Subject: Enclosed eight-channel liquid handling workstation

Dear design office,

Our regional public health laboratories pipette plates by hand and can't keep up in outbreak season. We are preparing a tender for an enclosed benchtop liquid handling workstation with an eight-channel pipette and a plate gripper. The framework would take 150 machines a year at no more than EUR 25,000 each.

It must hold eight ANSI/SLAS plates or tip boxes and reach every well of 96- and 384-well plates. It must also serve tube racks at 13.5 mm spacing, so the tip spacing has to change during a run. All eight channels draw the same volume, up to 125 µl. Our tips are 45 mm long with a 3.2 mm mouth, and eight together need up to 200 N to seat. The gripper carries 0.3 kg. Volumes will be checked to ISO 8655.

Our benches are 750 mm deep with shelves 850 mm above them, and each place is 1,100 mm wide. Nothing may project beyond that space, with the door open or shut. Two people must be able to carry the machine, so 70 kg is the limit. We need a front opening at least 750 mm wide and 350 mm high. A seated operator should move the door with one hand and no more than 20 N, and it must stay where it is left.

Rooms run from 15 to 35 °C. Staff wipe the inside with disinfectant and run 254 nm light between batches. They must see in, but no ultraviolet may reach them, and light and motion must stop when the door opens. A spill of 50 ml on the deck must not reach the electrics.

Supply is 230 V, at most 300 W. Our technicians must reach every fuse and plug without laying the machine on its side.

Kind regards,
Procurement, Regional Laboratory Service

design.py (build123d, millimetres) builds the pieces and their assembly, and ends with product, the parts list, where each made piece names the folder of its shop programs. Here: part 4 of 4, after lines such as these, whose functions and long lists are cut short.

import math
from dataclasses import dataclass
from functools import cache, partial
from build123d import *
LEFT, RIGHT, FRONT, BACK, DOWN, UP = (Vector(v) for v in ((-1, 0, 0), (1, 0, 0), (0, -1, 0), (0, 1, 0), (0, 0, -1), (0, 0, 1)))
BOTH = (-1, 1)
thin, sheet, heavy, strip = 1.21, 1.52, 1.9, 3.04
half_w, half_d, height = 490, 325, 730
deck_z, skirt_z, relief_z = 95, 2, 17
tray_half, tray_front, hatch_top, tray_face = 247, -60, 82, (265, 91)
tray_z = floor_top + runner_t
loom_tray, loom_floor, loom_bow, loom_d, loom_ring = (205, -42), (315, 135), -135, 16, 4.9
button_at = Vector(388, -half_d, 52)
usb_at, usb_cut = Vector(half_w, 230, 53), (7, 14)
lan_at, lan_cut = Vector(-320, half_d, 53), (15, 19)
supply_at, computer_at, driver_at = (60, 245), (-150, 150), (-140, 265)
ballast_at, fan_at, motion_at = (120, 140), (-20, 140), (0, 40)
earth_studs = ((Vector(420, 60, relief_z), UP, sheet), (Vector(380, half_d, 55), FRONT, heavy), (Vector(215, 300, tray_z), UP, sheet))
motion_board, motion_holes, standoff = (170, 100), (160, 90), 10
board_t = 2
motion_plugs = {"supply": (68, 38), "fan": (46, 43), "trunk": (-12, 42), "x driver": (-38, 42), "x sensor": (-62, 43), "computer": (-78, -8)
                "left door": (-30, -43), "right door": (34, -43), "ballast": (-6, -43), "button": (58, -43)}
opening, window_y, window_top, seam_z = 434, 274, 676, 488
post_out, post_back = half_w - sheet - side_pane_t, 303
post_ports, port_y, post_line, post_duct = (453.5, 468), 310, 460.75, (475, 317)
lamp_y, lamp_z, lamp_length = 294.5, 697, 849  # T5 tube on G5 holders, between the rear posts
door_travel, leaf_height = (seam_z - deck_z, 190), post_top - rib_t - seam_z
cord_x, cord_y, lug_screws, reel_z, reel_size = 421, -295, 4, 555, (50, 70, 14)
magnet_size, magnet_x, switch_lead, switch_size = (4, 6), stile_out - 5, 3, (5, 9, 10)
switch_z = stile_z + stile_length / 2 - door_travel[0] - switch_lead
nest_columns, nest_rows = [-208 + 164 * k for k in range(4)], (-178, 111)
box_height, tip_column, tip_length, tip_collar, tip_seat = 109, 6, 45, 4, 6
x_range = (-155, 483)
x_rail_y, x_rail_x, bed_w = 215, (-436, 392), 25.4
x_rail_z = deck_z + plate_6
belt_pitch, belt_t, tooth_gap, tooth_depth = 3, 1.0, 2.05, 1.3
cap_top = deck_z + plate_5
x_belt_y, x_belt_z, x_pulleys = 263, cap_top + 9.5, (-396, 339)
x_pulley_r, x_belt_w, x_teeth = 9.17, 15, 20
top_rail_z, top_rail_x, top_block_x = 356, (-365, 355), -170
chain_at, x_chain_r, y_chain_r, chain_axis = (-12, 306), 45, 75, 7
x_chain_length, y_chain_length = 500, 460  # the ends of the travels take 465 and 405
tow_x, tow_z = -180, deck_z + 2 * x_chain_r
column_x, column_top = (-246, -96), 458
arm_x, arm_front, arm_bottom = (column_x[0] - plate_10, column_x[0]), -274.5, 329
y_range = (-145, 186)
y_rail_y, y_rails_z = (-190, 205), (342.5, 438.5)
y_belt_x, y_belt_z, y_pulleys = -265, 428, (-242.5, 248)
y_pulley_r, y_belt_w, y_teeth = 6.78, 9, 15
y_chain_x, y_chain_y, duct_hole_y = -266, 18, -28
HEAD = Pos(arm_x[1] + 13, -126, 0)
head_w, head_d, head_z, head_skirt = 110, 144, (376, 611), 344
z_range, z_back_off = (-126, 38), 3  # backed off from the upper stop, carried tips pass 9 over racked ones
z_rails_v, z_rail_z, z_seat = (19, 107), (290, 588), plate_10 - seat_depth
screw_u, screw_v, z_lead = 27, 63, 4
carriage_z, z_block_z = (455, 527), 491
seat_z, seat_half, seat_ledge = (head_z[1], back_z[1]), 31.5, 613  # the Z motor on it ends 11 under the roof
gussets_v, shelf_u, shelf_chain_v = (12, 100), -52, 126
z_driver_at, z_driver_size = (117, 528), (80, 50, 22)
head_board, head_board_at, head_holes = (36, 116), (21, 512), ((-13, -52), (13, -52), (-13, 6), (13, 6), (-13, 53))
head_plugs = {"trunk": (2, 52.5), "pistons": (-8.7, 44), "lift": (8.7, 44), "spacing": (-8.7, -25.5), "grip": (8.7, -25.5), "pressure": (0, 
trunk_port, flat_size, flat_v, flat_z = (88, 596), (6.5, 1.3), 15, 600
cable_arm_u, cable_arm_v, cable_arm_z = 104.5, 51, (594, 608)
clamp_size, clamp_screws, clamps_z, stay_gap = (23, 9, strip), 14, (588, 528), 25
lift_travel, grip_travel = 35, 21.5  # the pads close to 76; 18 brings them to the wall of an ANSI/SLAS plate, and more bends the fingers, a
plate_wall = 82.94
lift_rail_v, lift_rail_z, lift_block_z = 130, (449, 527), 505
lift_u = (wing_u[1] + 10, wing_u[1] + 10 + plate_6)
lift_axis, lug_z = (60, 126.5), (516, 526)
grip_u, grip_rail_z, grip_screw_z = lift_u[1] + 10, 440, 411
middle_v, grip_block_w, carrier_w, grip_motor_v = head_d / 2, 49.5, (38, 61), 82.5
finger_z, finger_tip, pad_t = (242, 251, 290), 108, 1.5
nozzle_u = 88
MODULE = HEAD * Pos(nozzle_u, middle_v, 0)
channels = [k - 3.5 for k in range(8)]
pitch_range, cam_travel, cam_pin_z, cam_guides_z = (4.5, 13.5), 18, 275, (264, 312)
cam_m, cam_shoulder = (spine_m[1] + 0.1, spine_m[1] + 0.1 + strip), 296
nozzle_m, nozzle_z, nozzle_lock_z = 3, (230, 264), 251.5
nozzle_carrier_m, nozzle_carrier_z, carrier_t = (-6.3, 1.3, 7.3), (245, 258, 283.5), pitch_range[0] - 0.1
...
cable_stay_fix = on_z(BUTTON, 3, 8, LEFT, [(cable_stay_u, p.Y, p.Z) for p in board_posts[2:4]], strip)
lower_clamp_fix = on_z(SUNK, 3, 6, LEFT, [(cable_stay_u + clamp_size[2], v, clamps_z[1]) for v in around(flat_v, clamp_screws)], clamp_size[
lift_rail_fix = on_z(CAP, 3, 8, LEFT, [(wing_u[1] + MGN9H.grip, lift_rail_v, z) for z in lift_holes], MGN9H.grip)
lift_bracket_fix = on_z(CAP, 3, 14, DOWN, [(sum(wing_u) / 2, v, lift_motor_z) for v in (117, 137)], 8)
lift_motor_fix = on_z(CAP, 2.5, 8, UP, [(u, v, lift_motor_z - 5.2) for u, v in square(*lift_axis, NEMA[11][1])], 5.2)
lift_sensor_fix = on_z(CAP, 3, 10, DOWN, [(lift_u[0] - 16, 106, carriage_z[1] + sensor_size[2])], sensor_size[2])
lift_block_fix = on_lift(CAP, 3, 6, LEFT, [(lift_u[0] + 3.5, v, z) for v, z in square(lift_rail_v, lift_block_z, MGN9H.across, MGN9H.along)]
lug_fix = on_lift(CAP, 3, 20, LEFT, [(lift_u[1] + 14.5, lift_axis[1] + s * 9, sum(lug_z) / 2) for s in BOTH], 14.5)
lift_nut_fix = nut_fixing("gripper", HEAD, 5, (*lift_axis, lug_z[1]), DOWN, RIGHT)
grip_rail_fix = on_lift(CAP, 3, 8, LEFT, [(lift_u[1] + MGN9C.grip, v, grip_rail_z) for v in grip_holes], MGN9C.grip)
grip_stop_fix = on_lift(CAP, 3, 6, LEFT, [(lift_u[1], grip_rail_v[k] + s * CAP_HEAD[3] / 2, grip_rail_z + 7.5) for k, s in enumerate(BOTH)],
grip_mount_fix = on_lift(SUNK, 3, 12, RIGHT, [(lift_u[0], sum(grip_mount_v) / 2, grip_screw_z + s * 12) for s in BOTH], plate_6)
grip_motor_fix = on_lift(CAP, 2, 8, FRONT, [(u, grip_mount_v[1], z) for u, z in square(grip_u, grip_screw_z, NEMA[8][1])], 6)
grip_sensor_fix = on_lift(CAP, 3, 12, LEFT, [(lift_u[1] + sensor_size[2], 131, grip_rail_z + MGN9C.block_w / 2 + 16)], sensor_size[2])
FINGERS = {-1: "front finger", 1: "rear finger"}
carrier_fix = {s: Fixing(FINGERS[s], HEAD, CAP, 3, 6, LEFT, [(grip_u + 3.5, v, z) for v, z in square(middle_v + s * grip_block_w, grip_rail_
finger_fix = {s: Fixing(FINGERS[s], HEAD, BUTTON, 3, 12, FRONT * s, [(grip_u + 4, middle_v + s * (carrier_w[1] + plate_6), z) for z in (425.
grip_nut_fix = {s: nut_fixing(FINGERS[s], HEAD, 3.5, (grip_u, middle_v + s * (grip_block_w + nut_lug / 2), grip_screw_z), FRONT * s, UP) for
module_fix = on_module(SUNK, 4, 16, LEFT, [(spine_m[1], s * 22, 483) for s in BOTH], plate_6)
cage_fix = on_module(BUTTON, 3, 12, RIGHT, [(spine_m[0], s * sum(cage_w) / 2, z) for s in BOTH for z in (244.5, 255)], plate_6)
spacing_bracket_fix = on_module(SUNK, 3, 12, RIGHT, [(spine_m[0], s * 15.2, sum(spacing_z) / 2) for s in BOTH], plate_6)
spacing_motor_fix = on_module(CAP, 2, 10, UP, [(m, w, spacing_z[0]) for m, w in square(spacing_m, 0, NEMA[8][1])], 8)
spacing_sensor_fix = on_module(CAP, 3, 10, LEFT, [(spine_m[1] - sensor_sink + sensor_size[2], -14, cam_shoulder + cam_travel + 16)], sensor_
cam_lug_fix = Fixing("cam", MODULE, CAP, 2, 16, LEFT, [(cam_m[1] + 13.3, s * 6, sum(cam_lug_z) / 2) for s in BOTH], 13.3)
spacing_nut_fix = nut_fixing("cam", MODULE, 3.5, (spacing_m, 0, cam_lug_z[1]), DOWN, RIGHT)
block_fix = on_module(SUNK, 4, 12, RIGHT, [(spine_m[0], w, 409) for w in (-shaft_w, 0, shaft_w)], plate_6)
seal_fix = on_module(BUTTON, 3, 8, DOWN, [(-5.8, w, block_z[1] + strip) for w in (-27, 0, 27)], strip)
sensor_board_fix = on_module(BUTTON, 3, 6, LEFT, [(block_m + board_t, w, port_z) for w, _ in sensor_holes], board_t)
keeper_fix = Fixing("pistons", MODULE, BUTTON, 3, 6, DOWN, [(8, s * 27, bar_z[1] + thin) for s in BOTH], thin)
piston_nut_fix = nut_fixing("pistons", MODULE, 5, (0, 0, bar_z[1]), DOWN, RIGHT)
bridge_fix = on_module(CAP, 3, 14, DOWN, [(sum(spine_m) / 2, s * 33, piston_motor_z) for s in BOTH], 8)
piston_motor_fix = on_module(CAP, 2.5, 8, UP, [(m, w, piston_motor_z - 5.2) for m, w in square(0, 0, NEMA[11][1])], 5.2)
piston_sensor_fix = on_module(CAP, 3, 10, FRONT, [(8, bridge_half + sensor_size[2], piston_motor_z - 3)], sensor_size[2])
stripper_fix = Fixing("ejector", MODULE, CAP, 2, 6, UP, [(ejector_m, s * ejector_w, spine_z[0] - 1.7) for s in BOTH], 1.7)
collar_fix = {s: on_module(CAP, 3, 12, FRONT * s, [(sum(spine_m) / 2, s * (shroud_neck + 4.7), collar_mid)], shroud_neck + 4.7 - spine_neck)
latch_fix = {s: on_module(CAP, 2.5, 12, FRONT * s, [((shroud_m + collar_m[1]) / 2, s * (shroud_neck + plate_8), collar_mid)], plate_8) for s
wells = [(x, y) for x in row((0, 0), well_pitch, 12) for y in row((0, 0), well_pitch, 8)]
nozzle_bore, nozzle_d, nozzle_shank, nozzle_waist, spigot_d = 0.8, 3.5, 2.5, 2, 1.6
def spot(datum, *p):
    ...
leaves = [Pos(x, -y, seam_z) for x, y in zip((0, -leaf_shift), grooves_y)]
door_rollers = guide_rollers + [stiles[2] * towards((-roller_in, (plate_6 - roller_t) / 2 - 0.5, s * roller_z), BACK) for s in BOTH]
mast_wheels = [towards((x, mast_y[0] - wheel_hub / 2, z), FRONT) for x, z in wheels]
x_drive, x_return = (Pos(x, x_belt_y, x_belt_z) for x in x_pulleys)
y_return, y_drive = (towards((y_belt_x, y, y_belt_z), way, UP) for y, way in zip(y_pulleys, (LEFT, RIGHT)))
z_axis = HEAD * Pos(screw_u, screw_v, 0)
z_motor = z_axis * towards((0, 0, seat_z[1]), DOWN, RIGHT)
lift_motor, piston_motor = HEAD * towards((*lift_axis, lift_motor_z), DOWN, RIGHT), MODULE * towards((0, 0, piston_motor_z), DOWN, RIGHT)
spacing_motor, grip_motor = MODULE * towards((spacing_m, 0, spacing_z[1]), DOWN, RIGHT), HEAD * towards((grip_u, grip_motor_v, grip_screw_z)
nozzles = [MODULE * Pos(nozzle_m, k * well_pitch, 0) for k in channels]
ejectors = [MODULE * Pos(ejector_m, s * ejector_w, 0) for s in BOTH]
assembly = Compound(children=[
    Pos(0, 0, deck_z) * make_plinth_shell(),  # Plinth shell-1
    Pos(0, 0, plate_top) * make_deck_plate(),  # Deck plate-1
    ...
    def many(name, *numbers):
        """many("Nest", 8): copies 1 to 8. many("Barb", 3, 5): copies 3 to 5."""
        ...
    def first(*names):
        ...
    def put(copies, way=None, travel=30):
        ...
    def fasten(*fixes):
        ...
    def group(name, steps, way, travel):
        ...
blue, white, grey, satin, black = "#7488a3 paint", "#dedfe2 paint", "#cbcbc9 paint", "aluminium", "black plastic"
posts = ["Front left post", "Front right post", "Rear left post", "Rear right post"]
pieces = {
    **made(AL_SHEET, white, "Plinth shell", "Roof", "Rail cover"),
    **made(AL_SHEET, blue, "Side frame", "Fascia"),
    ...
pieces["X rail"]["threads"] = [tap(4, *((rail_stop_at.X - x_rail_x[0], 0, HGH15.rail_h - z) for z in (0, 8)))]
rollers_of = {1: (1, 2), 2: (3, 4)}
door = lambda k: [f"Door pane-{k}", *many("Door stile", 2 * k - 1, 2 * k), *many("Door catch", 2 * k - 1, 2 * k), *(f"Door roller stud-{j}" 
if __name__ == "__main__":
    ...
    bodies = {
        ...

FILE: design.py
        "y carriage": [*first("Back plate", "Y belt bracket", "Y belt clamp", "Float block", "Thrust block", "Thrust cap", "Float bearing outer", "Motor seat", "Z motor", "Z driver", "Chain shelf", "Head cover",
                              "Head grommet", "Cable arm", "Cable clamp"),
                       *many("Y block", 2), *many("Z rail", 2), *many("Rail end", 2), *many("Thrust bearing outer", 2), *many("Chain gusset", 2), "Chain end-4", "Home sensor-3"],
        "z carriage": [*first("Z carriage", "Ball nut", "Board stay", "Module dock", "Head board", "Lift rail", "Lift bracket", "Lift motor", "Module spine", "Sensor board", "Spacing bracket", "Spacing motor", "Nozzle cage",
                              "Cylinder block", "Seal plate", "Motor bridge", "Piston motor", "Shroud", "Collar bar"), *many("Z block", 2), *many("Dock dowel", 2), *many("Hex spacer", len(head_holes)), *many("Carrier rod", 4),
                       *many("Barb", 8), *many("Sensor gasket", 2), *many("Piston seal", 8), *many("Guide shaft", 2), *many("Ejector spring", 2), *many("Collar arm", 2), "Stop pin-3", "Home sensor-4", *many("Home sensor", 6, 7),
                       "Cable stay-1", "Cable clamp-2", *many("Stay spacer", 2)],
        "gripper": [*first("Lift block", "Lift plate", "Lift lug", "Lift nut", "Grip rail", "Grip motor mount", "Grip motor"), "Home sensor-5"],
        **{FINGERS[s]: [f"{n}-{k + 1}" for n in ("Grip block", "Grip nut", "Finger carrier", "Finger", "Finger pad")] for k, s in enumerate(BOTH)},
        "pistons": [*first("Piston bar", "Piston keeper", "Piston nut"), *many("Piston", 8), *many("Guide bush", 2)],
        "ejector": ["Stripper-1", *many("Ejector rod", 2), *many("E-clip", 2)],
        "cam": [*first("Spacing cam", "Cam lug", "Spacing nut"), *many("Cam guide pin", 2)],
        **{f"channel {k}": [f"{n}-{k}" for n in ("Nozzle carrier", "Carrier bush", "Nozzle", "Tip seal", "Set screw M2x3", "Follower pin")] for k in range(1, 9)},
        "x rotor": first("X rotor", "X pulley", "Set screw M4x4"), "x idler": ["X idler-1"],
        "y rotor": first("Y rotor", "Y pulley", "Set screw M3x5"), "y idler": ["Y idler-1"],
        "z rotor": [*first("Z rotor", "Coupling", "Ball screw", "Thrust spacer", "Locknut", "Float bearing inner"), *many("Thrust bearing inner", 2), *many("Set screw M4x6", 2)],
        "lift rotor": ["Lift screw-1"], "grip rotor": ["Grip screw-1"], "piston rotor": ["Piston screw-1"], "spacing rotor": ["Spacing screw-1"],
        "lower leaf": [*door(1), "Door grip-1", *many("Door lug", 2), *many("Door magnet", 2), *many("Door plunger", 4)], "upper leaf": [*door(2), *first("Door rib", "Door cap"), *many("Leaf plunger", 2)],
        **{f"door roller {k}": [f"Door roller-{k}"] for k in range(1, len(door_rollers) + 1)}, **{f"mast roller {k}": [f"Mast roller-{k}"] for k in (1, 2)},
    }
    for f in FIXINGS:
        bodies[f.body] += f.copies

    def slide(name, on, moves, at, axis, span, **more):
        return {"name": name, "type": "slide", "on": on, "moves": moves, "at": list(at), "axis": list(axis), "range": list(span), **more}

    def hinge(name, on, place, axis):
        return {"name": name, "type": "hinge", "on": on, "moves": name, "at": list(place.position), "axis": list(axis)}

    def stop(joint, at, *pair):
        return {"joint": joint, "at": at, "between": list(pair)}

    def by_screw(follows, drive, ratio, *pair):
        return {"follows": follows, "drive": drive, "ratio": ratio, "between": list(pair), "unit": True}

    def drive(joint, parts, rated, peak, speed, **more):
        return {"joint": joint, "by": first(*parts), "rated": rated, "peak": peak, "speed": speed, **more}

    spread = (pitch_range[1] - pitch_range[0]) / 2
    joints = [
        slide("x", "frame", "column", (top_block_x, x_rail_y, x_rail_z + 10), RIGHT, x_range),
        slide("y", "column", "y carriage", spot(HEAD, -8, z_rails_v[1], y_rails_z[1]), BACK, y_range),
        slide("z", "y carriage", "z carriage", spot(z_axis, 0, 0, z_block_z), UP, z_range),
        slide("pistons", "z carriage", "pistons", spot(MODULE, 0, 0, bar_z[0]), UP, (-eject_stroke, piston_stroke)),
        slide("eject", "z carriage", "ejector", spot(MODULE, ejector_m, 0, spring_floor), UP, (ejector_gap - eject_stroke, 0)),
        slide("spacing", "z carriage", "cam", spot(MODULE, cam_m[1], 0, cam_guides_z[1]), UP, (-cam_travel, cam_travel)),
        *(slide(f"channel {n + 1}", "z carriage", f"channel {n + 1}", spot(nozzles[n], rod_m - nozzle_m, 0, rods_z[n % 3]), BACK, around(0, 2 * abs(k) * spread)) for n, k in enumerate(channels)),
        slide("lift", "z carriage", "gripper", spot(HEAD, lift_u[0], lift_rail_v, lift_block_z), UP, (-lift_travel, 0)),
        slide("grip", "gripper", FINGERS[-1], spot(HEAD, grip_u, middle_v - grip_block_w, grip_rail_z), BACK, (0, grip_travel), after={"lift": -lift_travel}),
        slide("rear grip", "gripper", FINGERS[1], spot(HEAD, grip_u, middle_v + grip_block_w, grip_rail_z), FRONT, (0, grip_travel), after={"lift": -lift_travel}),
        hinge("x rotor", "frame", x_drive, UP), hinge("x idler", "frame", x_return, UP),
        hinge("y rotor", "column", y_drive, RIGHT), hinge("y idler", "column", y_return, RIGHT),
        hinge("z rotor", "y carriage", z_motor, UP), hinge("lift rotor", "z carriage", lift_motor, UP), hinge("grip rotor", "gripper", grip_motor, BACK),
        hinge("piston rotor", "z carriage", piston_motor, UP), hinge("spacing rotor", "z carriage", spacing_motor, UP),
        slide("lower leaf", "frame", "lower leaf", leaves[0].position, UP, (-door_travel[0], 0), holds_by=["Door plunger-1", "Front left post-1"]),
        slide("upper leaf", "frame", "upper leaf", leaves[1].position, UP, (-door_travel[1], 0)),
        *(hinge(f"door roller {k + 1}", "lower leaf" if k + 1 in rollers_of[1] else "upper leaf", p, BACK) for k, p in enumerate(door_rollers)),
        *(hinge(f"mast roller {k + 1}", "column", p, BACK) for k, p in enumerate(mast_wheels)),
    ]
    stops = [
        stop("x", x_range[0], "X buffer-1", "X end pin-1"), stop("x", x_range[1], "X buffer-2", "X end pin-2"),
        stop("y", y_range[0], "Y belt bracket-1", "Stop pin-1"), stop("y", y_range[1], "Y belt bracket-1", "Stop pin-2"),
        stop("z", z_range[0], "Z carriage-1", "Float block-1"), stop("z", z_range[1], "Ball nut-1", "Thrust block-1"),
        stop("pistons", -eject_stroke, "Guide bush-1", "Cylinder block-1"), stop("pistons", piston_stroke, "Guide bush-1", "Motor bridge-1"),
        stop("eject", 0, "Stripper-1", "Nozzle cage-1"),
        stop("spacing", -cam_travel, "Cam guide pin-2", "Module spine-1"), stop("spacing", cam_travel, "Cam guide pin-2", "Module spine-1"),
        stop("lift", -lift_travel, "Lift plate-1", "Stop pin-3"), stop("lift", 0, "Lift plate-1", "Lift bracket-1"),
        stop("grip", 0, "Grip block-1", grip_stop_fix.copies[0]), stop("grip", grip_travel, "Finger carrier-2", "Grip motor mount-1"),
        stop("lower leaf", -door_travel[0], "Door lug-1", "Plinth shell-1"), stop("lower leaf", 0, "Door pane-1", "Door cap-1"),
        stop("upper leaf", -door_travel[1], "Door stile-3", door_stop_fix.copies[0]), stop("upper leaf", 0, "Door cap-1", "Roof beam-1"),
    ]
    couples = [
        {"follows": "x rotor", "drive": "x", "ratio": -360 / (x_teeth * belt_pitch), "between": ["X belt clamp-1", "X pulley-1"], "belt": "X belt-1"},
        {"follows": "x idler", "drive": "x rotor", "between": ["X pulley-1", "X idler-1"], "belt": "X belt-1"},
        {"follows": "y rotor", "drive": "y", "ratio": 360 / (y_teeth * belt_pitch), "between": ["Y belt clamp-1", "Y pulley-1"], "belt": "Y belt-1"},
        {"follows": "y idler", "drive": "y rotor", "between": ["Y pulley-1", "Y idler-1"], "belt": "Y belt-1"},
        *({"follows": f"mast roller {k}", "drive": "x", "between": [f"Mast roller-{k}", "Steady rail-1"], "friction": True} for k in (1, 2)),
        by_screw("z rotor", "z", -360 / z_lead, "Ball screw-1", "Ball nut-1"),
        by_screw("piston rotor", "pistons", -360, "Piston screw-1", "Piston nut-1"),
        by_screw("spacing rotor", "spacing", -360, "Spacing screw-1", "Spacing nut-1"),
        by_screw("lift rotor", "lift", -180, "Lift screw-1", "Lift nut-1"),
        by_screw("grip rotor", "grip", -360, "Grip screw-1", "Grip nut-1"),
        by_screw("rear grip", "grip rotor", -1 / 360, "Grip nut-2", "Grip screw-1"),
    ]
    loops = [{"between": ["cam", f"channel {n + 1}"], "type": "slot", "at": spot(nozzles[n], sum(cam_m) / 2 - nozzle_m, 0, cam_pin_z), "axis": list(RIGHT),
              "along": list(Vector(0, -k * spread, cam_travel).normalized())} for n, k in enumerate(channels)]
    joins = [
        *([c, "Electrics tray-1", "press"] for c in [*many("Standoff", 6), "Earth stud-3"]), *([c, "Plinth floor-1", "press"] for c in [*many("Standoff", 7, 8), "Earth stud-1"]),
        *([c, "Plinth shell-1", "snap"] for c in first("USB socket", "Network socket")), *([c, "Plinth shell-1", "press"] for c in ["Earth stud-2", *many("Clinch nut", 2)]),
        *([c, "Deck plate-1", "snap"] for c in [*many("Lead grommet", 4), "Trunk grommet-1"]), *([f"Post grommet-{k + 1}", f"{post}-1", "snap"] for k, post in enumerate(posts)),
        ["Head grommet-1", "Back plate-1", "snap"],
        *([c, "Glazing tape-1", "glue"] for c in first("Fascia", "Fascia pane")), ["Tip box base-1", "Nest-5", "rests"], *([c, "Tip rack-1", "rests"] for c in many("Tip", 8)),
        ["Door grip-1", "Door pane-1", "glue"], *([c, "Door pane-2", "glue"] for c in first("Door rib", "Door cap")),
        *([f"Door pane-{(k + 1) // 2}", f"{n}-{k}", "glue"] for k in range(1, 5) for n in ("Door stile", "Door catch")),
        *([f"{n}-{k + 1}", f"Door stile-{j}", "press"] for n, hosts in (("Door roller stud", (1, 1, 3, 3)), ("Door plunger", (1, 1, 2, 2)), ("Leaf plunger", (4, 4))) for k, j in enumerate(hosts)),
        ["Float bearing inner-1", "Ball screw-1", "press"], *([c, "Deck plate-1", "press"] for c in [*first("Deck pin", "Slide pin"), *many("X end pin", 2)]),
        *([f"{a}-{k}", f"{b}-{k}", "glue"] for k in (1, 2) for a, b in (("Door magnet", "Door stile"), ("Finger pad", "Finger"))),
        *([f"{a}-{k}", f"{b}-1", "press"] for k in (1, 2) for a, b in (
            ("Foot dowel", "Column"), ("Arm dowel", "Column"), ("Dock dowel", "Module dock"), ("Cam guide pin", "Spacing cam"), ("Guide shaft", "Cylinder block"), ("Guide bush", "Piston bar"))),
        *([f"{a}-{k}", f"Nozzle carrier-{k}", "press"] for k in range(1, 9) for a in ("Carrier bush", "Follower pin")),
        *([c, "Cylinder block-1", "press"] for c in many("Barb", 8)),
        *([f"E-clip-{k}", f"Ejector rod-{k}", "snap"] for k in (1, 2)),
    ]

    def leaf_steps(k):
        return [put(f"Door pane-{k}"), put(many("Door stile", 2 * k - 1, 2 * k), FRONT, 10), put(many("Door catch", 2 * k - 1, 2 * k), (BACK, FRONT)[k - 1], 10),
                *(put([f"Door roller-{j}", f"Door roller stud-{j}"], (FRONT, BACK)[k - 1], 10) for j in rollers_of[k])]

    door_steps = [
        *leaf_steps(1), put("Door grip-1", FRONT, 10), put(many("Door lug", 2), DOWN, 10), *fasten(*door_lug_fix.values()),
        put(many("Door magnet", 2), BACK, 10), *(put(many("Door plunger", 2 * k - 1, 2 * k), RIGHT * s) for k, s in zip((1, 2), BOTH)),
        *group("upper leaf", [*leaf_steps(2), put("Door rib-1", BACK, 10), put("Door cap-1", UP, 10), put(many("Leaf plunger", 2), RIGHT)], BACK, 40),
    ]
    bearing = lambda kind, k: [f"{kind} bearing inner-{k}", f"{kind} bearing outer-{k}"]
    earthing = ("Toothed washer", "Earth lug", "Nut M4")
    # Both belts are closed loops, laid over their slackened pulleys
    plinth_steps = [
        put("Deck plate-1"), put(many("Leg", len(leg_fix.seats)), DOWN), *fasten(leg_fix),
        *group("shell", [put("Plinth shell-1"), put(many("Clinch nut", 2), FRONT, 10)], UP, 100), put([*first("Deck pin", "Slide pin"), *many("X end pin", 2)], UP, 45), put([*many("Lead grommet", 4), "Trunk grommet-1"], UP, 15),
        put("Earth stud-2", BACK, 15), *(put(f"{n}-2", FRONT, 15) for n in earthing), *(put(f"{n}-4", DOWN, 15) for n in earthing[:2]), *fasten(deck_earth_fix),
        put("Mains inlet-1", RIGHT, 40), *fasten(inlet_fix), put(many("Nut M3", 2), LEFT, 10), put("USB socket-1", RIGHT), put("Network socket-1", BACK),
        put("Stop button-1", FRONT, 40), put("Button nut-1", BACK, 36),
        put("Rail bed-1", UP), put("X rail-1", UP), *fasten(x_rail_fix), put("X block-2", LEFT, 350), put("X block-1", LEFT, 250), put("Rail stop-1", UP),
        *group("x drive", [put("Motor cap-1"), put(first("X motor", "X rotor"), DOWN), *fasten(x_motor_fix), put("X pulley-1", UP), put("Set screw M4x4-1", RIGHT, 12),
                           put("Home sensor-1", UP), *fasten(x_sensor_fix)], UP, 90), *fasten(motor_cap_fix),
        *group("x return", [put("Idler slide-1"), put("Set screw M3x16-1", RIGHT, 20), put(first("X idler", "X idler hub"), UP), *fasten(x_idler_fix)], UP, 20), *fasten(slide_fix),
        {"put": ["X belt-1"], "in_place": "wound"}, put("Chain end-1", UP), *fasten(x_chain_fix),
    ]

    column_steps = [
        *group("column", [
            put("Column-1"), put(many("Foot dowel", 2), DOWN, 15), put(many("Arm dowel", 2), LEFT, 15), put("Column foot-1", DOWN), *fasten(column_fix), put("X belt jaw-1", DOWN), *fasten(jaw_fix),
            put("Buffer lug-1", DOWN), *fasten(buffer_lug_fix), put("X buffer-1", LEFT, 15), put("X buffer-2", RIGHT, 15), put(many("Cable clip", 2), BACK), *fasten(clip_fix)], UP, 40),
        *fasten(foot_fix), put("Chain bracket-1", BACK), *fasten(tow_fix), put("Chain end-2", UP, 15), *fasten(x_tow_fix), put("X belt clamp-1", BACK, 15), *fasten(x_clamp_fix), put(first(*posts), UP),
        put(many("Post grommet", 2), BACK, 15), put(many("Post grommet", 3, 4), FRONT, 15),
        *group("rear beam", [put("Rear beam-1"), put("Upper rail-1", FRONT), *fasten(top_rail_fix), put("Upper block-1", LEFT, 230), put("Column stay-1", FRONT), *fasten(stay_block_fix)], UP, 160),
        *fasten(stay_fix, beam_fix), put(many("Post washer", 8), DOWN, 10), *fasten(post_fix), put(many("Cover spacer", 4), FRONT, 10), put("Rail cover-1", UP, 60), *fasten(cover_fix),
        *group("arm", [
            put("Arm-1"), put(many("Y rail", 2), RIGHT), *fasten(y_rail_fix), put(many("Y block", 2), FRONT, 200), put(first("Y motor", "Y rotor"), RIGHT), put(many("Washer M3", 4), LEFT, 10), *fasten(y_motor_fix),
            put("Y pulley-1", LEFT), put("Set screw M3x5-1", UP, 12), put(first("Y idler", "Y idler hub"), LEFT), *fasten(y_idler_fix), {"put": ["Y belt-1"], "in_place": "wound"},
            put([*many("Stop pin", 2), "Home sensor-2"], LEFT), *fasten(y_sensor_fix), put(many("Cable clip", 3, 4), UP), *fasten(arm_clip_fix),
            put("Cable duct-1", UP), *fasten(duct_fix), put("Chain end-3", UP), *fasten(y_chain_fix), put(many("Nut M3", 3, 4), DOWN, 10)], LEFT, 90),
        *fasten(arm_fix),
    ]
    z_steps = [
        *group("z axis", [
            put("Back plate-1"), put("Head grommet-1", LEFT, 15), put(many("Z rail", 2), RIGHT), *fasten(z_rail_fix), put(many("Z block", 2), UP, 130), put(many("Rail end", 2), RIGHT), *fasten(rail_end_fix),
            put(many("Chain gusset", 2), LEFT), *fasten(gusset_fix), put("Chain shelf-1", UP), *fasten(shelf_fix), put("Chain end-4", UP), *fasten(y_tow_fix), put("Home sensor-3", RIGHT), *fasten(z_sensor_fix),
            put("Z driver-1", LEFT), *fasten(z_driver_fix),
            *group("z screw", [
                put("Z carriage-1"), put("Board stay-1", UP), *fasten(board_stay_fix), put(first("Ball screw", "Ball nut"), UP, 220), *fasten(ball_nut_fix), put(bearing("Float", 1), DOWN, 12), put("Thrust block-1", UP, 50),
                put(bearing("Thrust", 1), UP, 45), put(bearing("Thrust", 2), UP, 45), put("Thrust cap-1", UP), put("Thrust spacer-1", UP), put("Locknut-1", UP), *fasten(thrust_cap_fix)], RIGHT, 50),
            *fasten(z_block_fix, thrust_fix), put("Float block-1", DOWN, 15), *fasten(float_fix), put("Motor seat-1", UP), *fasten(seat_fix), put("Coupling-1", UP, 45),
            put(first("Z motor", "Z rotor"), UP), *fasten(z_motor_fix), put(many("Set screw M4x6", 2), RIGHT, 12),
            put("Cable arm-1", RIGHT), *fasten(cable_arm_fix), put("Cable clamp-1", RIGHT, 10), *fasten(upper_clamp_fix)], RIGHT, 80),
        *fasten(y_block_fix), put("Y belt bracket-1", LEFT), *fasten(y_bracket_fix), put("Y belt clamp-1", LEFT), *fasten(y_clamp_fix),
    ]
    gripper_steps = [
        put("Lift rail-1", RIGHT), *fasten(lift_rail_fix), put("Lift block-1", UP, 45), put("Stop pin-3", RIGHT), put("Home sensor-4", UP), *fasten(lift_sensor_fix),
        *group("gripper", [
            put("Lift plate-1"), put("Grip rail-1", RIGHT), *fasten(grip_rail_fix), put("Grip block-1", FRONT, 35), put("Grip block-2", BACK, 35), *fasten(grip_stop_fix),
            put("Home sensor-5", RIGHT), *fasten(grip_sensor_fix),
            *group("grip drive", [put("Grip motor mount-1"), put(first("Grip motor", "Grip screw"), FRONT, 50), *fasten(grip_motor_fix)], RIGHT, 30), *fasten(grip_mount_fix),
            *(step for k, s in zip((1, 2), BOTH) for step in (
                put(f"Finger carrier-{k}", BACK * s), *fasten(carrier_fix[s]), put(f"Grip nut-{k}", BACK * s, 15), *fasten(grip_nut_fix[s]),
                put(f"Finger-{k}", BACK * s), *fasten(finger_fix[s]), put(f"Finger pad-{k}", FRONT * s, 12)))], RIGHT, 40),
        *fasten(lift_block_fix), put("Lift lug-1", RIGHT), *fasten(lug_fix), put("Lift nut-1", UP, 15), *fasten(lift_nut_fix),
        *group("lift drive", [put("Lift bracket-1"), put(first("Lift motor", "Lift screw"), UP, 60), *fasten(lift_motor_fix)], UP, 55), *fasten(lift_bracket_fix),
        put(many("Hex spacer", len(head_holes)), RIGHT), put("Head board-1", RIGHT), *fasten(head_board_fix), put("Module dock-1", RIGHT), *fasten(dock_fix), put(many("Dock dowel", 2), RIGHT, 15),
        put(many("Stay spacer", 2), RIGHT, 10), put("Cable stay-1", RIGHT, 10), *fasten(cable_stay_fix), put("Cable clamp-2", RIGHT, 10), *fasten(lower_clamp_fix),
    ]
    channel_steps = [step for k in range(1, 9) for step in group(f"channel {k}", [
        put(f"Nozzle carrier-{k}"), put(f"Carrier bush-{k}", FRONT, 15), put(f"Nozzle-{k}", DOWN), put(f"Tip seal-{k}", DOWN, 10),
        put(f"Set screw M2x3-{k}", RIGHT, 10), put(f"Follower pin-{k}", LEFT, 10)], LEFT, 25)]
    # The cam is laid on the follower pins while they can be seen, and the spine closes over it. Each motor's screw is wound into its mounted nut.
    module_steps = [
        *group("module", [
            put("Nozzle cage-1"), *channel_steps, put(many("Carrier rod", 4), FRONT, 120),
            *group("cam", [put("Spacing cam-1"), put(many("Cam guide pin", 2), LEFT, 12), put("Cam lug-1", RIGHT), *fasten(cam_lug_fix), put("Spacing nut-1", UP, 15), *fasten(spacing_nut_fix)], LEFT, 25),
            put("Module spine-1", LEFT), *fasten(cage_fix), put("Home sensor-6", RIGHT), *fasten(spacing_sensor_fix),
            *group("spacing drive", [put("Spacing bracket-1"), put(first("Spacing motor", "Spacing screw"), UP, 65), *fasten(spacing_motor_fix)], UP, 40), *fasten(spacing_bracket_fix),
            *group("pump", [
                put("Cylinder block-1"), put(many("Barb", 8), DOWN, 12), put(many("Guide shaft", 2), UP, 20), put(many("Piston seal", 8), UP, 10), put("Seal plate-1", UP, 10), *fasten(seal_fix),
                put(many("Ejector spring", 2), UP), put(many("Sensor gasket", 2), RIGHT, 10), put("Sensor board-1", RIGHT, 15), *fasten(sensor_board_fix),
                *group("piston bar", [put("Piston bar-1"), put(many("Guide bush", 2), UP), put("Piston nut-1", UP, 15), *fasten(piston_nut_fix),
                                      put(many("Piston", 8), DOWN, 20), put("Piston keeper-1", RIGHT, 20), *fasten(keeper_fix)], UP, 60)], RIGHT, 30),
            *fasten(block_fix), put(many("Ejector rod", 2), DOWN, 225), put(many("E-clip", 2), RIGHT, 10), put("Stripper-1", DOWN, 15), *fasten(stripper_fix),
            *group("piston drive", [put("Motor bridge-1"), put(first("Piston motor", "Piston screw"), UP, 60), *fasten(piston_motor_fix)], UP, 55), *fasten(bridge_fix),
            put("Home sensor-7", BACK), *fasten(piston_sensor_fix),
            put("Shroud-1", RIGHT, 35), put("Collar arm-1", FRONT), put("Collar arm-2", BACK), *fasten(*collar_fix.values()), put("Collar bar-1", RIGHT), *fasten(*latch_fix.values())], RIGHT, 70),
        *fasten(module_fix), put("Head cover-1", RIGHT, 115), *fasten(*head_cover_fix.values()),
    ]
    closing_steps = [
        put(many("Nest", 8), UP, 20), *fasten(nest_fix),
        *group("tip box", [put("Tip box base-1"), put("Tip box wall-1", FRONT, 110), put("Tip box wall-2", BACK, 110), put("Tip rack-1", UP), *fasten(*box_fix.values()), put(many("Tip", 8), UP, 45)], UP, 10),
        *fasten(door_stop_fix), put(many("Door switch", 2), BACK, 15),
        *group("door", door_steps, UP, 240), put(many("Door balancer", 2), BACK, 20), *fasten(*reel_fix.values()),
        put(["UV lamp-1", *many("Lamp holder", 2)], UP, 50), *fasten(holder_fix),
        *group("mast", [put("Mast foot-1"), put("Mast-1", FRONT), *fasten(mast_fix), *(put([f"Mast roller-{k}", f"Mast roller hub-{k}"], FRONT) for k in (1, 2)), *fasten(wheel_fix)], UP, 280),
        *fasten(mast_foot_fix), put("Steady rail-1", RIGHT, 980), *fasten(steady_fix),
        put(many("Roof beam", 2), UP), *fasten(crown_fix), put("Rear panel-1", BACK), *fasten(rear_fix),
        put("Roof-1", UP), *fasten(roof_fix), *group("fascia", [put("Fascia-1"), put("Glazing tape-1", BACK), put("Fascia pane-1", BACK)], FRONT, 40), *fasten(fascia_fix),
        *(step for k, s in zip((1, 2), BOTH) for step in (put(f"Side pane-{k}", RIGHT * s), put(f"Side frame-{k}", RIGHT * s), *fasten(side_fix[s]))),
        *group("floor", [
            put("Plinth floor-1"), put([*many("Standoff", 7, 8), "Earth stud-1"], DOWN, 15), *(put(f"{n}-1", UP) for n in earthing),
            put([*many("Tray runner", 2), *many("Loom clip", 3, 4)], UP), *fasten(runner_fix, floor_clip_fix)], DOWN, 45),
        *fasten(floor_fix), put(many("Rubber foot", 4), DOWN, 15),
        *group("electrics", [
            put("Electrics tray-1"), put([*many("Standoff", 6), "Earth stud-3"], DOWN, 15), *(put(f"{n}-3", UP) for n in earthing),
            put([*first("Power supply", "Computer", "X driver", "Lamp ballast", "Fan", "Motion board"), *many("Loom clip", 2)], UP),
            *fasten(supply_fix, computer_fix, driver_fix, ballast_fix, fan_fix, motion_fix, tray_clip_fix)], BACK, half_d - tray_front + 10),
        *fasten(tray_fix),
    ]

    def cable(d, finish, *legs):
        """Each leg is a body, a datum and corners (x, y, z) or (x, y, z, radius). Without a radius, a corner is rounded to 3.2 diameters."""
        corners = [(body, (datum * Pos(*p[:3])).position, (*p, 3.2 * d)[3]) for body, datum, *points in legs for p in map(tuple, points)]
        ways = [b[1] - a[1] for a, b in zip(corners, corners[1:])]
        through = [(*corners[0][:2], ways[0])]
        for (body, at, radius), before, after in zip(corners[1:], ways, ways[1:]):
            cut = radius * math.tan(math.radians(before.get_angle(after)) / 2)
            through += [(body, at - before.normalized() * cut, before), (body, at + after.normalized() * cut, after)]
        through.append((*corners[-1][:2], ways[-1]))
        kept = [p for p, last in zip(through, [None, *through]) if not last or (p[1] - last[1]).length > 1]
        return {"d": d, "finish": finish, "through": [[body, list(at), list(way.normalized())] for body, at, way in kept]}

    fixed, on_x = (lambda *points: ("frame", Pos(), *points)), (lambda *points: ("column", Pos(), *points))
    in_head = lambda *points, body="z carriage": (body, HEAD, *points)

    def from_motion(plug, z):
        x, y = (a + b for a, b in zip(motion_at, motion_plugs[plug]))
        return (x, y, tray_z + standoff + board_t), (x, y, z)

    def from_head(plug, u, offset=0):
        v, z = (a + b for a, b in zip(head_board_at, head_plugs[plug]))
        return (head_board_u + board_t, v + offset, z), (u, v + offset, z)

    def loom(s, k, joins_y, leaves_y):
        """The service loop of the k-th of the six leads of a bundle: through the clip on the tray, round the U, and through the clip on the floor."""
        out, up = (loom_ring * f(math.radians(60 * k)) for f in (math.cos, math.sin))
        inner, outer, bow = loom_tray[0] - out, loom_floor[0] + out, loom_bow - out
        high, low = (fix.seats[0].Z + loom_d / 2 + up for fix in (tray_clip_fix, floor_clip_fix))
        r = (outer - inner) / 2
        return (s * inner, joins_y, high), (s * inner, bow, high, r), (s * outer, bow, low, r), (s * outer, leaves_y, low)

    def door_lead(s):
        """Along the plinth, up the duct of a front post, and through its grommet to the switch."""
        x, y, switch_x, switch_end = s * post_line, -post_duct[1], s * magnet_x, switch_size[2] - post_back
        along = (s * 362, -100, 26), (s * 478, -200, 62), (s * 478, -290, 62)
        return *along, (x, y, 62), (x, y, switch_z), (x, switch_end + 12, switch_z), (switch_x, switch_end + 12, switch_z), (switch_x, switch_end, switch_z)

    def lamp_lead(s):
        """Up the duct of a rear post, and through its grommet to the lamp holder."""
        (x, y), line, socket, z = post_duct, s * post_line, s * (lamp_length / 2 + 5), lamp_leads[0].Z
        return (s * x, y, 62), (s * x, y, z - 60), (line, y, z - 30), (line, y, z), (line, lamp_y - 7, z), (socket, lamp_y - 4, z), (socket, lamp_y - 4, lamp_z - 8.5)

    def air_tube(k):
        """Its slack hangs outward in the flare of the shroud, and is more than its nozzle takes at the widest pitch."""
        side, rank = math.copysign(1, channels[k]), int(abs(channels[k]))
        neck, bow = side * (13.5 + 3.7 * rank), side * tube_bows[rank]
        return cable(2.4, "clear", ("z carriage", MODULE, (0, cylinders[k], block_z[0] - 6), (0, cylinders[k], 387), (nozzle_m, neck, 373), (nozzle_m, neck, 303), (nozzle_m, bow, 285)),
                     (f"channel {k + 1}", nozzles[k], (0, 0, 270), (0, 0, nozzle_z[1])))

    def chain_bend(length, r):
        """How far the bend of a cable chain reaches beyond the middle between its two ends."""
        return (length - math.pi * r) / 2 + r

    wire, live, neutral, earth, half_end = "black rubber", "#6b4226 plastic", "#2a55a8 plastic", "#4a9a3a plastic", chain_end[0] / 2
    inlet_back, supply_right, driver_left, computer_front = half_w - 30, supply_at[0] + 107.5, driver_at[0] - 59, computer_at[1] - 50
    floor_lug, shell_lug, tray_lug = (at + way * (t + 1) for at, way, t in earth_studs)
    mains_loop, network_loop = loom(1, 3, 225, 205), loom(-1, 1, computer_front, 155)
    cord_in, cord_out = Vector(400, 170, 45), Vector(mains_loop[0])
    x_fixed, x_moving = Vector(chain_at[0] - half_end, chain_at[1], deck_z + chain_axis), Vector(tow_x - half_end, chain_at[1], tow_z + chain_axis)
    y_fixed, y_moving = Vector(y_chain_x, y_chain_y + half_end, column_top + 9), Vector(y_chain_u, shelf_chain_v + half_end, head_z[1] + chain_axis)
    x_loop = (x_fixed.X + x_moving.X) / 2 - chain_bend(x_chain_length, x_chain_r)
    y_loop = (y_fixed.Y + y_moving.Y + HEAD.position.Y) / 2 + chain_bend(y_chain_length, y_chain_r)
    driver_front, driver_top = z_driver_at[0] - z_driver_size[1] / 2, z_driver_at[1] + z_driver_size[0] / 2
    flat_behind, flat_down, flat_up = (face + flat_size[1] / 2 for face in (cable_arm_v, cable_arm_u, cable_stay_u))
    flat_r = (flat_down - flat_up) / 2
    flat_low = clamps_z[1] + z_range[0] / 2 - flat_r - clamp_size[1]  # at the foot of the stroke the bend is still clear of the moving clamp
    trunk_plug = from_head("trunk", flat_up)[0]
    sensor_socket = Vector(nozzle_u + block_m, middle_v - sensor_plug[0], sensor_board_z + sensor_plug[1])
    clipped_x = arm_x[0] - 6
    y_motor_z, z_motor_u = y_belt_z - NEMA[17][0] / 2, screw_u - NEMA[23][0] / 2
    # Rails. Mains 230 V 1.5 A: inlet with switch, fuse and filter, through a sheathed three-core cord in the right bundle, to the power supply. Earth goes to the stud on the floor,
    # and on to the plinth shell and the deck plate, and through that cord to the stud on the tray and the supply. The studs stand in masked spots, under toothed washers;
    # the posts are bonded to the deck plate by their screws and toothed washers, and the panels to the posts by their screws in masked threads.
    # 24 V 14.6 A: power supply to the motion board (10 A fuse). Every branch has its own fuse: computer 1.1 A, fan 0.3 A, stop circuit 0.3 A, logic 1.1 A and
    # ballast 1.5 A (resettable), X driver 4 A and trunk 5 A (blades).
    # 24 V logic rail, 0.5 A: never cut. It keeps the controllers, encoders and home sensors of all axes alive through a stop or an open door.
    # 24 V drive rail, 6 A: force-guided relays K1 and K2 in series, each held by one contact of the stop button and one door switch. The controller lets them close only
    # after it has read both back as open, and charges the drivers through a resistor, which K3 then bridges. K4, behind K1 and K2, feeds the lamp ballast.
    # 5 V 0.5 A: a step-down converter on the motion board and on the head board. 3.3 V: a regulator on the sensor board.
    # X motor and encoder: the X driver on the tray, one cable each. X home sensor: motion board.
    # Y motor and encoder: its built-on driver, on the trunk (drive rail, logic rail and RS-485; five cores, 0.5 for the power) through the X chain. Y home sensor: that driver.
    # Z motor with brake, and encoder: the Z driver on the back plate, on the trunk through the Y chain; the brake closes when the drive rail is cut. Z home sensor: that driver.
    # Piston, spacing, lift and grip motors and their home sensors: four drivers on the head board, which switches idle motors off. The trunk goes on to it from the Z driver
    # as a five-core high-flex flat cable 6.5 x 1.3, clamped at both ends of its loop.
    # Eight pressure sensors, which find a leak, a clog or a lost tip on any channel: the sensor board, on a cable from the head board.
    # Eight polyurethane air tubes 1.2 x 2.4 are cut in pairs, from the middle outward, 145, 147, 150 and 155 long, with 10.5 of that on the two barbed spigots.
    cables = [
        cable(6, wire, fixed(*mains_loop, cord_in + LEFT * 30, cord_in)),
        *(cable(2.6, core, fixed(cord_in + (0, s * 1.4, 1), cord_in + (12, s * 2, 1), (438, 170 + s * 7, 62), (inlet_back, 170 + s * 7, 62))) for s, core in zip(BOTH, (live, neutral))),
        *(cable(2.6, core, fixed(cord_out + (s * 1.4, 0, 1), cord_out + (s * 1.4, 20 + s * 5, 1), (supply_right, cord_out.Y + 20 + s * 5, 42))) for s, core in zip(BOTH, (live, neutral))),
        cable(2.6, earth, fixed((inlet_back, 170, 40), (432, 170, 40), (432, 95, 30), floor_lug + (4, 16, 1.5), floor_lug + (2, 4, 0.5))),
        cable(2.6, earth, fixed(floor_lug + (-2, 4, 0.5), floor_lug + (-4, 16, 1.5), (416, 110, 30), cord_in + (16, 0, -6), cord_in + DOWN * 1.4)),
        cable(2.6, earth, fixed(cord_out + DOWN * 1.4, cord_out + (0, 12, -2), tray_lug + (4, -16, 1.5), tray_lug + (2, -4, 0.5))),
        cable(2.6, earth, fixed(tray_lug + (-4.4, 0, 0.5), tray_lug + (-22, 0, 3), (190, 262, 42), (supply_right, 262, 42))),
        cable(2.6, earth, fixed(floor_lug + (4.4, 0, 0.5), floor_lug + (26, 0, 3), (446, 130, 24), (410, 260, 36), shell_lug + (0, -3, -20), shell_lug + (0, -0.5, -4.4))),
        cable(2.6, earth, fixed(shell_lug + (4.4, -0.5, 0), shell_lug + (20, -3, 0), (400, 235, 72), deck_earth_at + (0, 4.4, -1))),
        cable(6, wire, fixed(*from_motion("supply", 70), (192, 165, 66), (194, 200, 42), (supply_right, 200, 42))),
        cable(3, wire, fixed(*from_motion("fan", 56), (34, 114, 56), (30, 122, 30), (fan_at[0] + 30, 122, 30))),
        cable(5.5, wire, fixed(*from_motion("x driver", 68), (-60, 200, 68), (-60, 250, 40), (driver_at[0] + 59, 250, 40))),
        cable(4.5, wire, fixed(*from_motion("computer", 60), (-110, 45, 60), (-110, 75, 45), (-110, computer_front, 45))),
        cable(3.5, wire, fixed(*from_motion("ballast", 66), (20, 125, 66), (34, 150, 36), (ballast_at[0] - 60, 150, 36))),
        cable(5.5, wire, fixed((driver_left, 280, 41), (-232, 280, 41), (-232, 70, 41), *loom(-1, 3, 10, 208), (x_pulleys[0] + 8, 208, 36), (x_pulleys[0] + 8, x_belt_y - 28.5, 36))),
        cable(4, wire, fixed((driver_left, 245, 37), (-222, 245, 37), (-222, 85, 37), *loom(-1, 4, 45, 160), (-313, 192, 26), (x_pulleys[0] - 8, 192, 26), (x_pulleys[0] - 8, x_belt_y - 28.5, 26))),
        cable(3, wire, fixed(*from_motion("x sensor", 72), (-208, 80, 72), *loom(-1, 2, 30, 150), (-308, 215, 72), (*sensor_wire_hole, 72), (*sensor_wire_hole, cap_top))),
        cable(4, wire, fixed((computer_at[0] + 65, 105, 45), *loom(1, 2, 105, 165), (312, usb_at.Y, usb_at.Z), usb_at + LEFT * 20)),
        cable(5, "#9a9a9a plastic", fixed(*network_loop, lan_at + FRONT * 125, lan_at + FRONT * 20)),
        cable(3, wire, fixed(*from_motion("button", 52), *loom(1, 0, -3, 158), (352, 158, 32), (352, -150, 32), button_at + BACK * 75, button_at + BACK * 34)),
        cable(3, "white plastic", fixed((ballast_at[0] + 60, ballast_at[1], 37), *loom(1, 4, ballast_at[1], 160), (313, 250, 24), (425, 306, 62), *lamp_lead(1))),
        cable(3, "white plastic", fixed((75, ballast_at[1] - 20, 28), (75, 95, 28), (-170, 95, 28), *loom(-1, 5, 85, 174), (-post_duct[0], 174, 62), *lamp_lead(-1))),
        cable(3, wire, fixed(*from_motion("left door", 56), *loom(-1, 0, -3, 158), (-362, 158, 26), *door_lead(-1))),
        cable(3, wire, fixed(*from_motion("right door", 62), (150, 14, 50), *loom(1, 5, 14, 170), (362, 170, 26), *door_lead(1))),
        *(cable(1, "stainless steel", fixed((s * cord_x, cord_y, reel_z - reel_size[1] / 2)), ("lower leaf", Pos(), (s * cord_x, cord_y, seam_z + 1))) for s in BOTH),
        cable(5.5, wire, fixed(*from_motion("trunk", 72), (150, 55, 72), *loom(1, 1, 55, 155), (318, 210, 62), (*trunk_hole, 62), (*trunk_hole, 130), (200, *tuple(x_fixed)[1:]), x_fixed)),
        cable(10, black, fixed(x_fixed, (x_loop, x_fixed.Y, x_fixed.Z, x_chain_r)), on_x((x_loop, x_moving.Y, x_moving.Z, x_chain_r), x_moving)),
        cable(5.5, wire, on_x(x_moving, x_moving + RIGHT * 55, (-138, 240, x_moving.Z), (-225, 229, 215), (-225, 229, 365), (-225, 240, 392), (-225, 240, y_motor_z))),
        cable(3, wire, on_x(y_sensor_fix.seats[0] + (3, 6, 0), y_sensor_fix.seats[0] + (3, 20, 0), (-236, 238, 386), (-236, 238, y_motor_z))),
        cable(5.5, wire, on_x((-200, 250, y_motor_z), (-200, 250, 374), (-286, 250, 374), (-286, 250, 450), (clipped_x, 180, 450), (clipped_x, 42, 450), (-277, 5, 432), (-277, -44, 432), (y_fixed.X, -44, y_fixed.Z), y_fixed)),
        cable(10, black, on_x(y_fixed, (y_fixed.X, y_loop, y_fixed.Z, y_chain_r)), in_head((y_chain_u, y_loop - HEAD.position.Y, y_moving.Z, y_chain_r), y_moving, body="y carriage")),
        cable(5.5, wire, in_head(y_moving, y_moving + FRONT * 67, (y_chain_u, 72, 530), (-12, 70, 498), (-12, driver_front, 498), body="y carriage")),
        *(cable(d, wire, in_head((u, driver_front, z), (u, v, z), (-19, v, seat_z[1] + up), (z_motor_u, v, seat_z[1] + up), body="y carriage")) for d, u, v, z, up in ((4.5, -8, 58, 535, 32), (3, -10, 67, 550, 77))),

        cable(flat_size[1], "#9a9a9a plastic",
              in_head((-19, driver_front + 3, driver_top), (-19, trunk_port[0], flat_z), (30, trunk_port[0], flat_z), (58, flat_behind, flat_z), (flat_down, flat_behind, flat_z, 2 * strip + flat_size[1] / 2),
                      (flat_down, flat_v, flat_z), (flat_down, flat_v, clamps_z[0] - clamp_size[1]), body="y carriage"),
              in_head((flat_down, flat_v, flat_low, flat_r), (flat_up, flat_v, flat_low, flat_r), (flat_up, flat_v, clamps_z[1] + clamp_size[1]), (flat_up, *trunk_plug[1:], 10), trunk_plug)),
        cable(3, wire, in_head(z_sensor_fix.seats[0] + (-3, 0, 6), (14, 36.5, 590.5), (14, trunk_port[0] + 1, 591.5), (-12, trunk_port[0] + 1, 591.5), (-12, driver_front + 4, driver_top), body="y carriage")),
        cable(3.5, wire, in_head(*from_head("pistons", 66, -2), (68, 38, 542), (nozzle_u + 4, 40, 542), (nozzle_u + 4, middle_v - 14, 542))),
        cable(3, wire, in_head(*from_head("pistons", 60, 3), (62, 45, 533), (68, 98, 533), (96, 102, 533), (96, 120, 533), (96, 120, piston_sensor_fix.seats[0].Z + 6))),
        cable(3.5, wire, in_head(*from_head("lift", 61, -3), (62, 48, 551), (66, lift_axis[1] - 14, 551))),
        cable(3, wire, in_head(*from_head("lift", 56.5, 2), (56.5, 50, 546), (54, 92, 546), (24, 106, 547), lift_sensor_fix.seats[0] + LEFT * 4.5)),
        cable(3.5, wire, in_head(*from_head("spacing", 54, -2), (84, 4.5, 486), (84, 5, 381), (84, middle_v - 10, 381))),
        cable(3, wire, in_head(*from_head("spacing", 54, 2), (80, 8.5, 486), (80, 9, 378), (80.5, 47.5, 378), (80.5, 47.5, 345), (80.5, middle_v - 18, 334))),
        cable(3.5, wire, in_head(*from_head("grip", 61, -5), (61, 24.5, 509.5), (84, 24.5, 509.5)), in_head((84, 25, 482), (66, 27, 455), (66, 66, 455), (66, 66, grip_screw_z + 10), body="gripper")),
        cable(3, wire, in_head((66, 72, grip_screw_z + 10), (66, 72, 455), (66, 104, 455), (54, 110, 468), (54, 127, 468), body="gripper")),
        *(air_tube(k) for k in range(8)),
        cable(3, wire, in_head(sensor_socket, sensor_socket + LEFT * 14, (89, 21, 398), *from_head("pressure", 89)[::-1])),
    ]

    nozzle_home = (MODULE * Pos(nozzle_m, 0, 0)).position
    over_tips = {"x": box_at.X + wells[8 * tip_column][0] - nozzle_home.X, "y": nest_rows[1] - nozzle_home.Y}
    over = lambda column, line: {"x": nest_columns[column] - nozzle_home.X, "y": nest_rows[line] - nozzle_home.Y}
    product = {
        "name": "Zuofei ZF8 liquid handling workstation",
        "yearly": 150,
        "pieces": pieces, "bodies": bodies, "joins": joins, "joints": joints, "stops": stops, "couples": couples, "loops": loops,
        "followers": [{"joint": "eject", "between": ["Ejector rod-1", "Piston bar-1"], "toward": 1}, {"joint": "upper leaf", "between": ["Door stile-3", "Door lug-1"], "toward": -1}],
        "springs": [{"copy": f"Ejector spring-{k + 1}", "from": ["z carriage", spot(p, 0, 0, spring_floor)], "to": ["ejector", spot(p, 0, 0, clip_z)]} for k, p in enumerate(ejectors)],
        # Forces in N: holding torque x 2 pi / lead x efficiency (belt 0.95, ball screw 0.9, lead screws 0.3 to 0.4) is the peak; rated is what is left at speed.
        # The piston motor is microstepped at its rated current, which gives 0.71 of that; stripping a pair of tips takes about 35, with springs and seals.
        # The Z driver holds its push to 200 on the way down. The grip's forces are those of one finger.
        "drives": [
            drive("x", ("X motor", "X rotor"), 85, 119, 300), drive("y", ("Y motor", "Y rotor"), 40, 60, 250), drive("z", ("Z motor", "Z rotor"), 400, 840, 60, brake=True),
            drive("pistons", ("Piston motor", "Piston screw"), 80, 160, 20), drive("spacing", ("Spacing motor", "Spacing screw"), 22, 36, 15),
            drive("lift", ("Lift motor", "Lift screw"), 45, 75, 30), drive("grip", ("Grip motor", "Grip screw"), 12, 18, 15)],
        "tools": [{"on": "Finger-1", "at": spot(HEAD, nozzle_u, middle_v, finger_z[0]), "payload_kg": 0.3}],
        "cables": cables,
        "order": plinth_steps + column_steps + z_steps + gripper_steps + module_steps + closing_steps,
        "show": [{"move": move, "seconds": seconds} for move, seconds in (
            ({"lower leaf": -door_travel[0]}, 0.6), (over_tips, 0.6),
            ({"z": box_at.Z + box_height + tip_collar - tip_seat - nozzle_z[0]}, 0.3), ({"z": z_range[1] - z_back_off}, 0.3),
            ({**over(1, 0), "spacing": cam_travel}, 0.7), ({"z": -80}, 0.4), ({"pistons": piston_stroke}, 0.4), ({"z": 0, "spacing": 0}, 0.3),
            (over(3, 0), 0.6), ({"z": -80}, 0.3), ({"pistons": -eject_stroke}, 0.4),
            ({"lift": -lift_travel, "pistons": 0, "z": -97}, 0.3), ({"grip": carrier_w[1] - pad_t - plate_wall / 2}, 0.3), ({"z": 0}, 0.3), (over(2, 1), 0.6))],
        "spec": {"size": [2 * half_w, 2 * half_d, height], "grams": 64000, "volts": 230, "watts": 300,
                 "flows": [{"of": "air", "bar": 0.4, "in": spot(place, 0, w, low), "out": spot(place, 0, w, high), "bore": nozzle_bore}
                           for place, w, low, high in ((nozzles[1], 0, nozzle_z[0] + 1, nozzle_z[1] - 1), (MODULE, cylinders[1], block_z[0] - 5, block_z[0] + 8))],
                 "loads": [{"on": "Nozzle cage-1", "newtons": 200, "way": list(UP), "at": spot(MODULE, ledge_m + 1, 0, nozzle_carrier_z[1])},
                           {"on": "Stripper-1", "newtons": 140, "way": list(UP), "at": spot(MODULE, nozzle_m + nozzle_d / 2 + 0.4, 0, stripper_z)}]},
    }
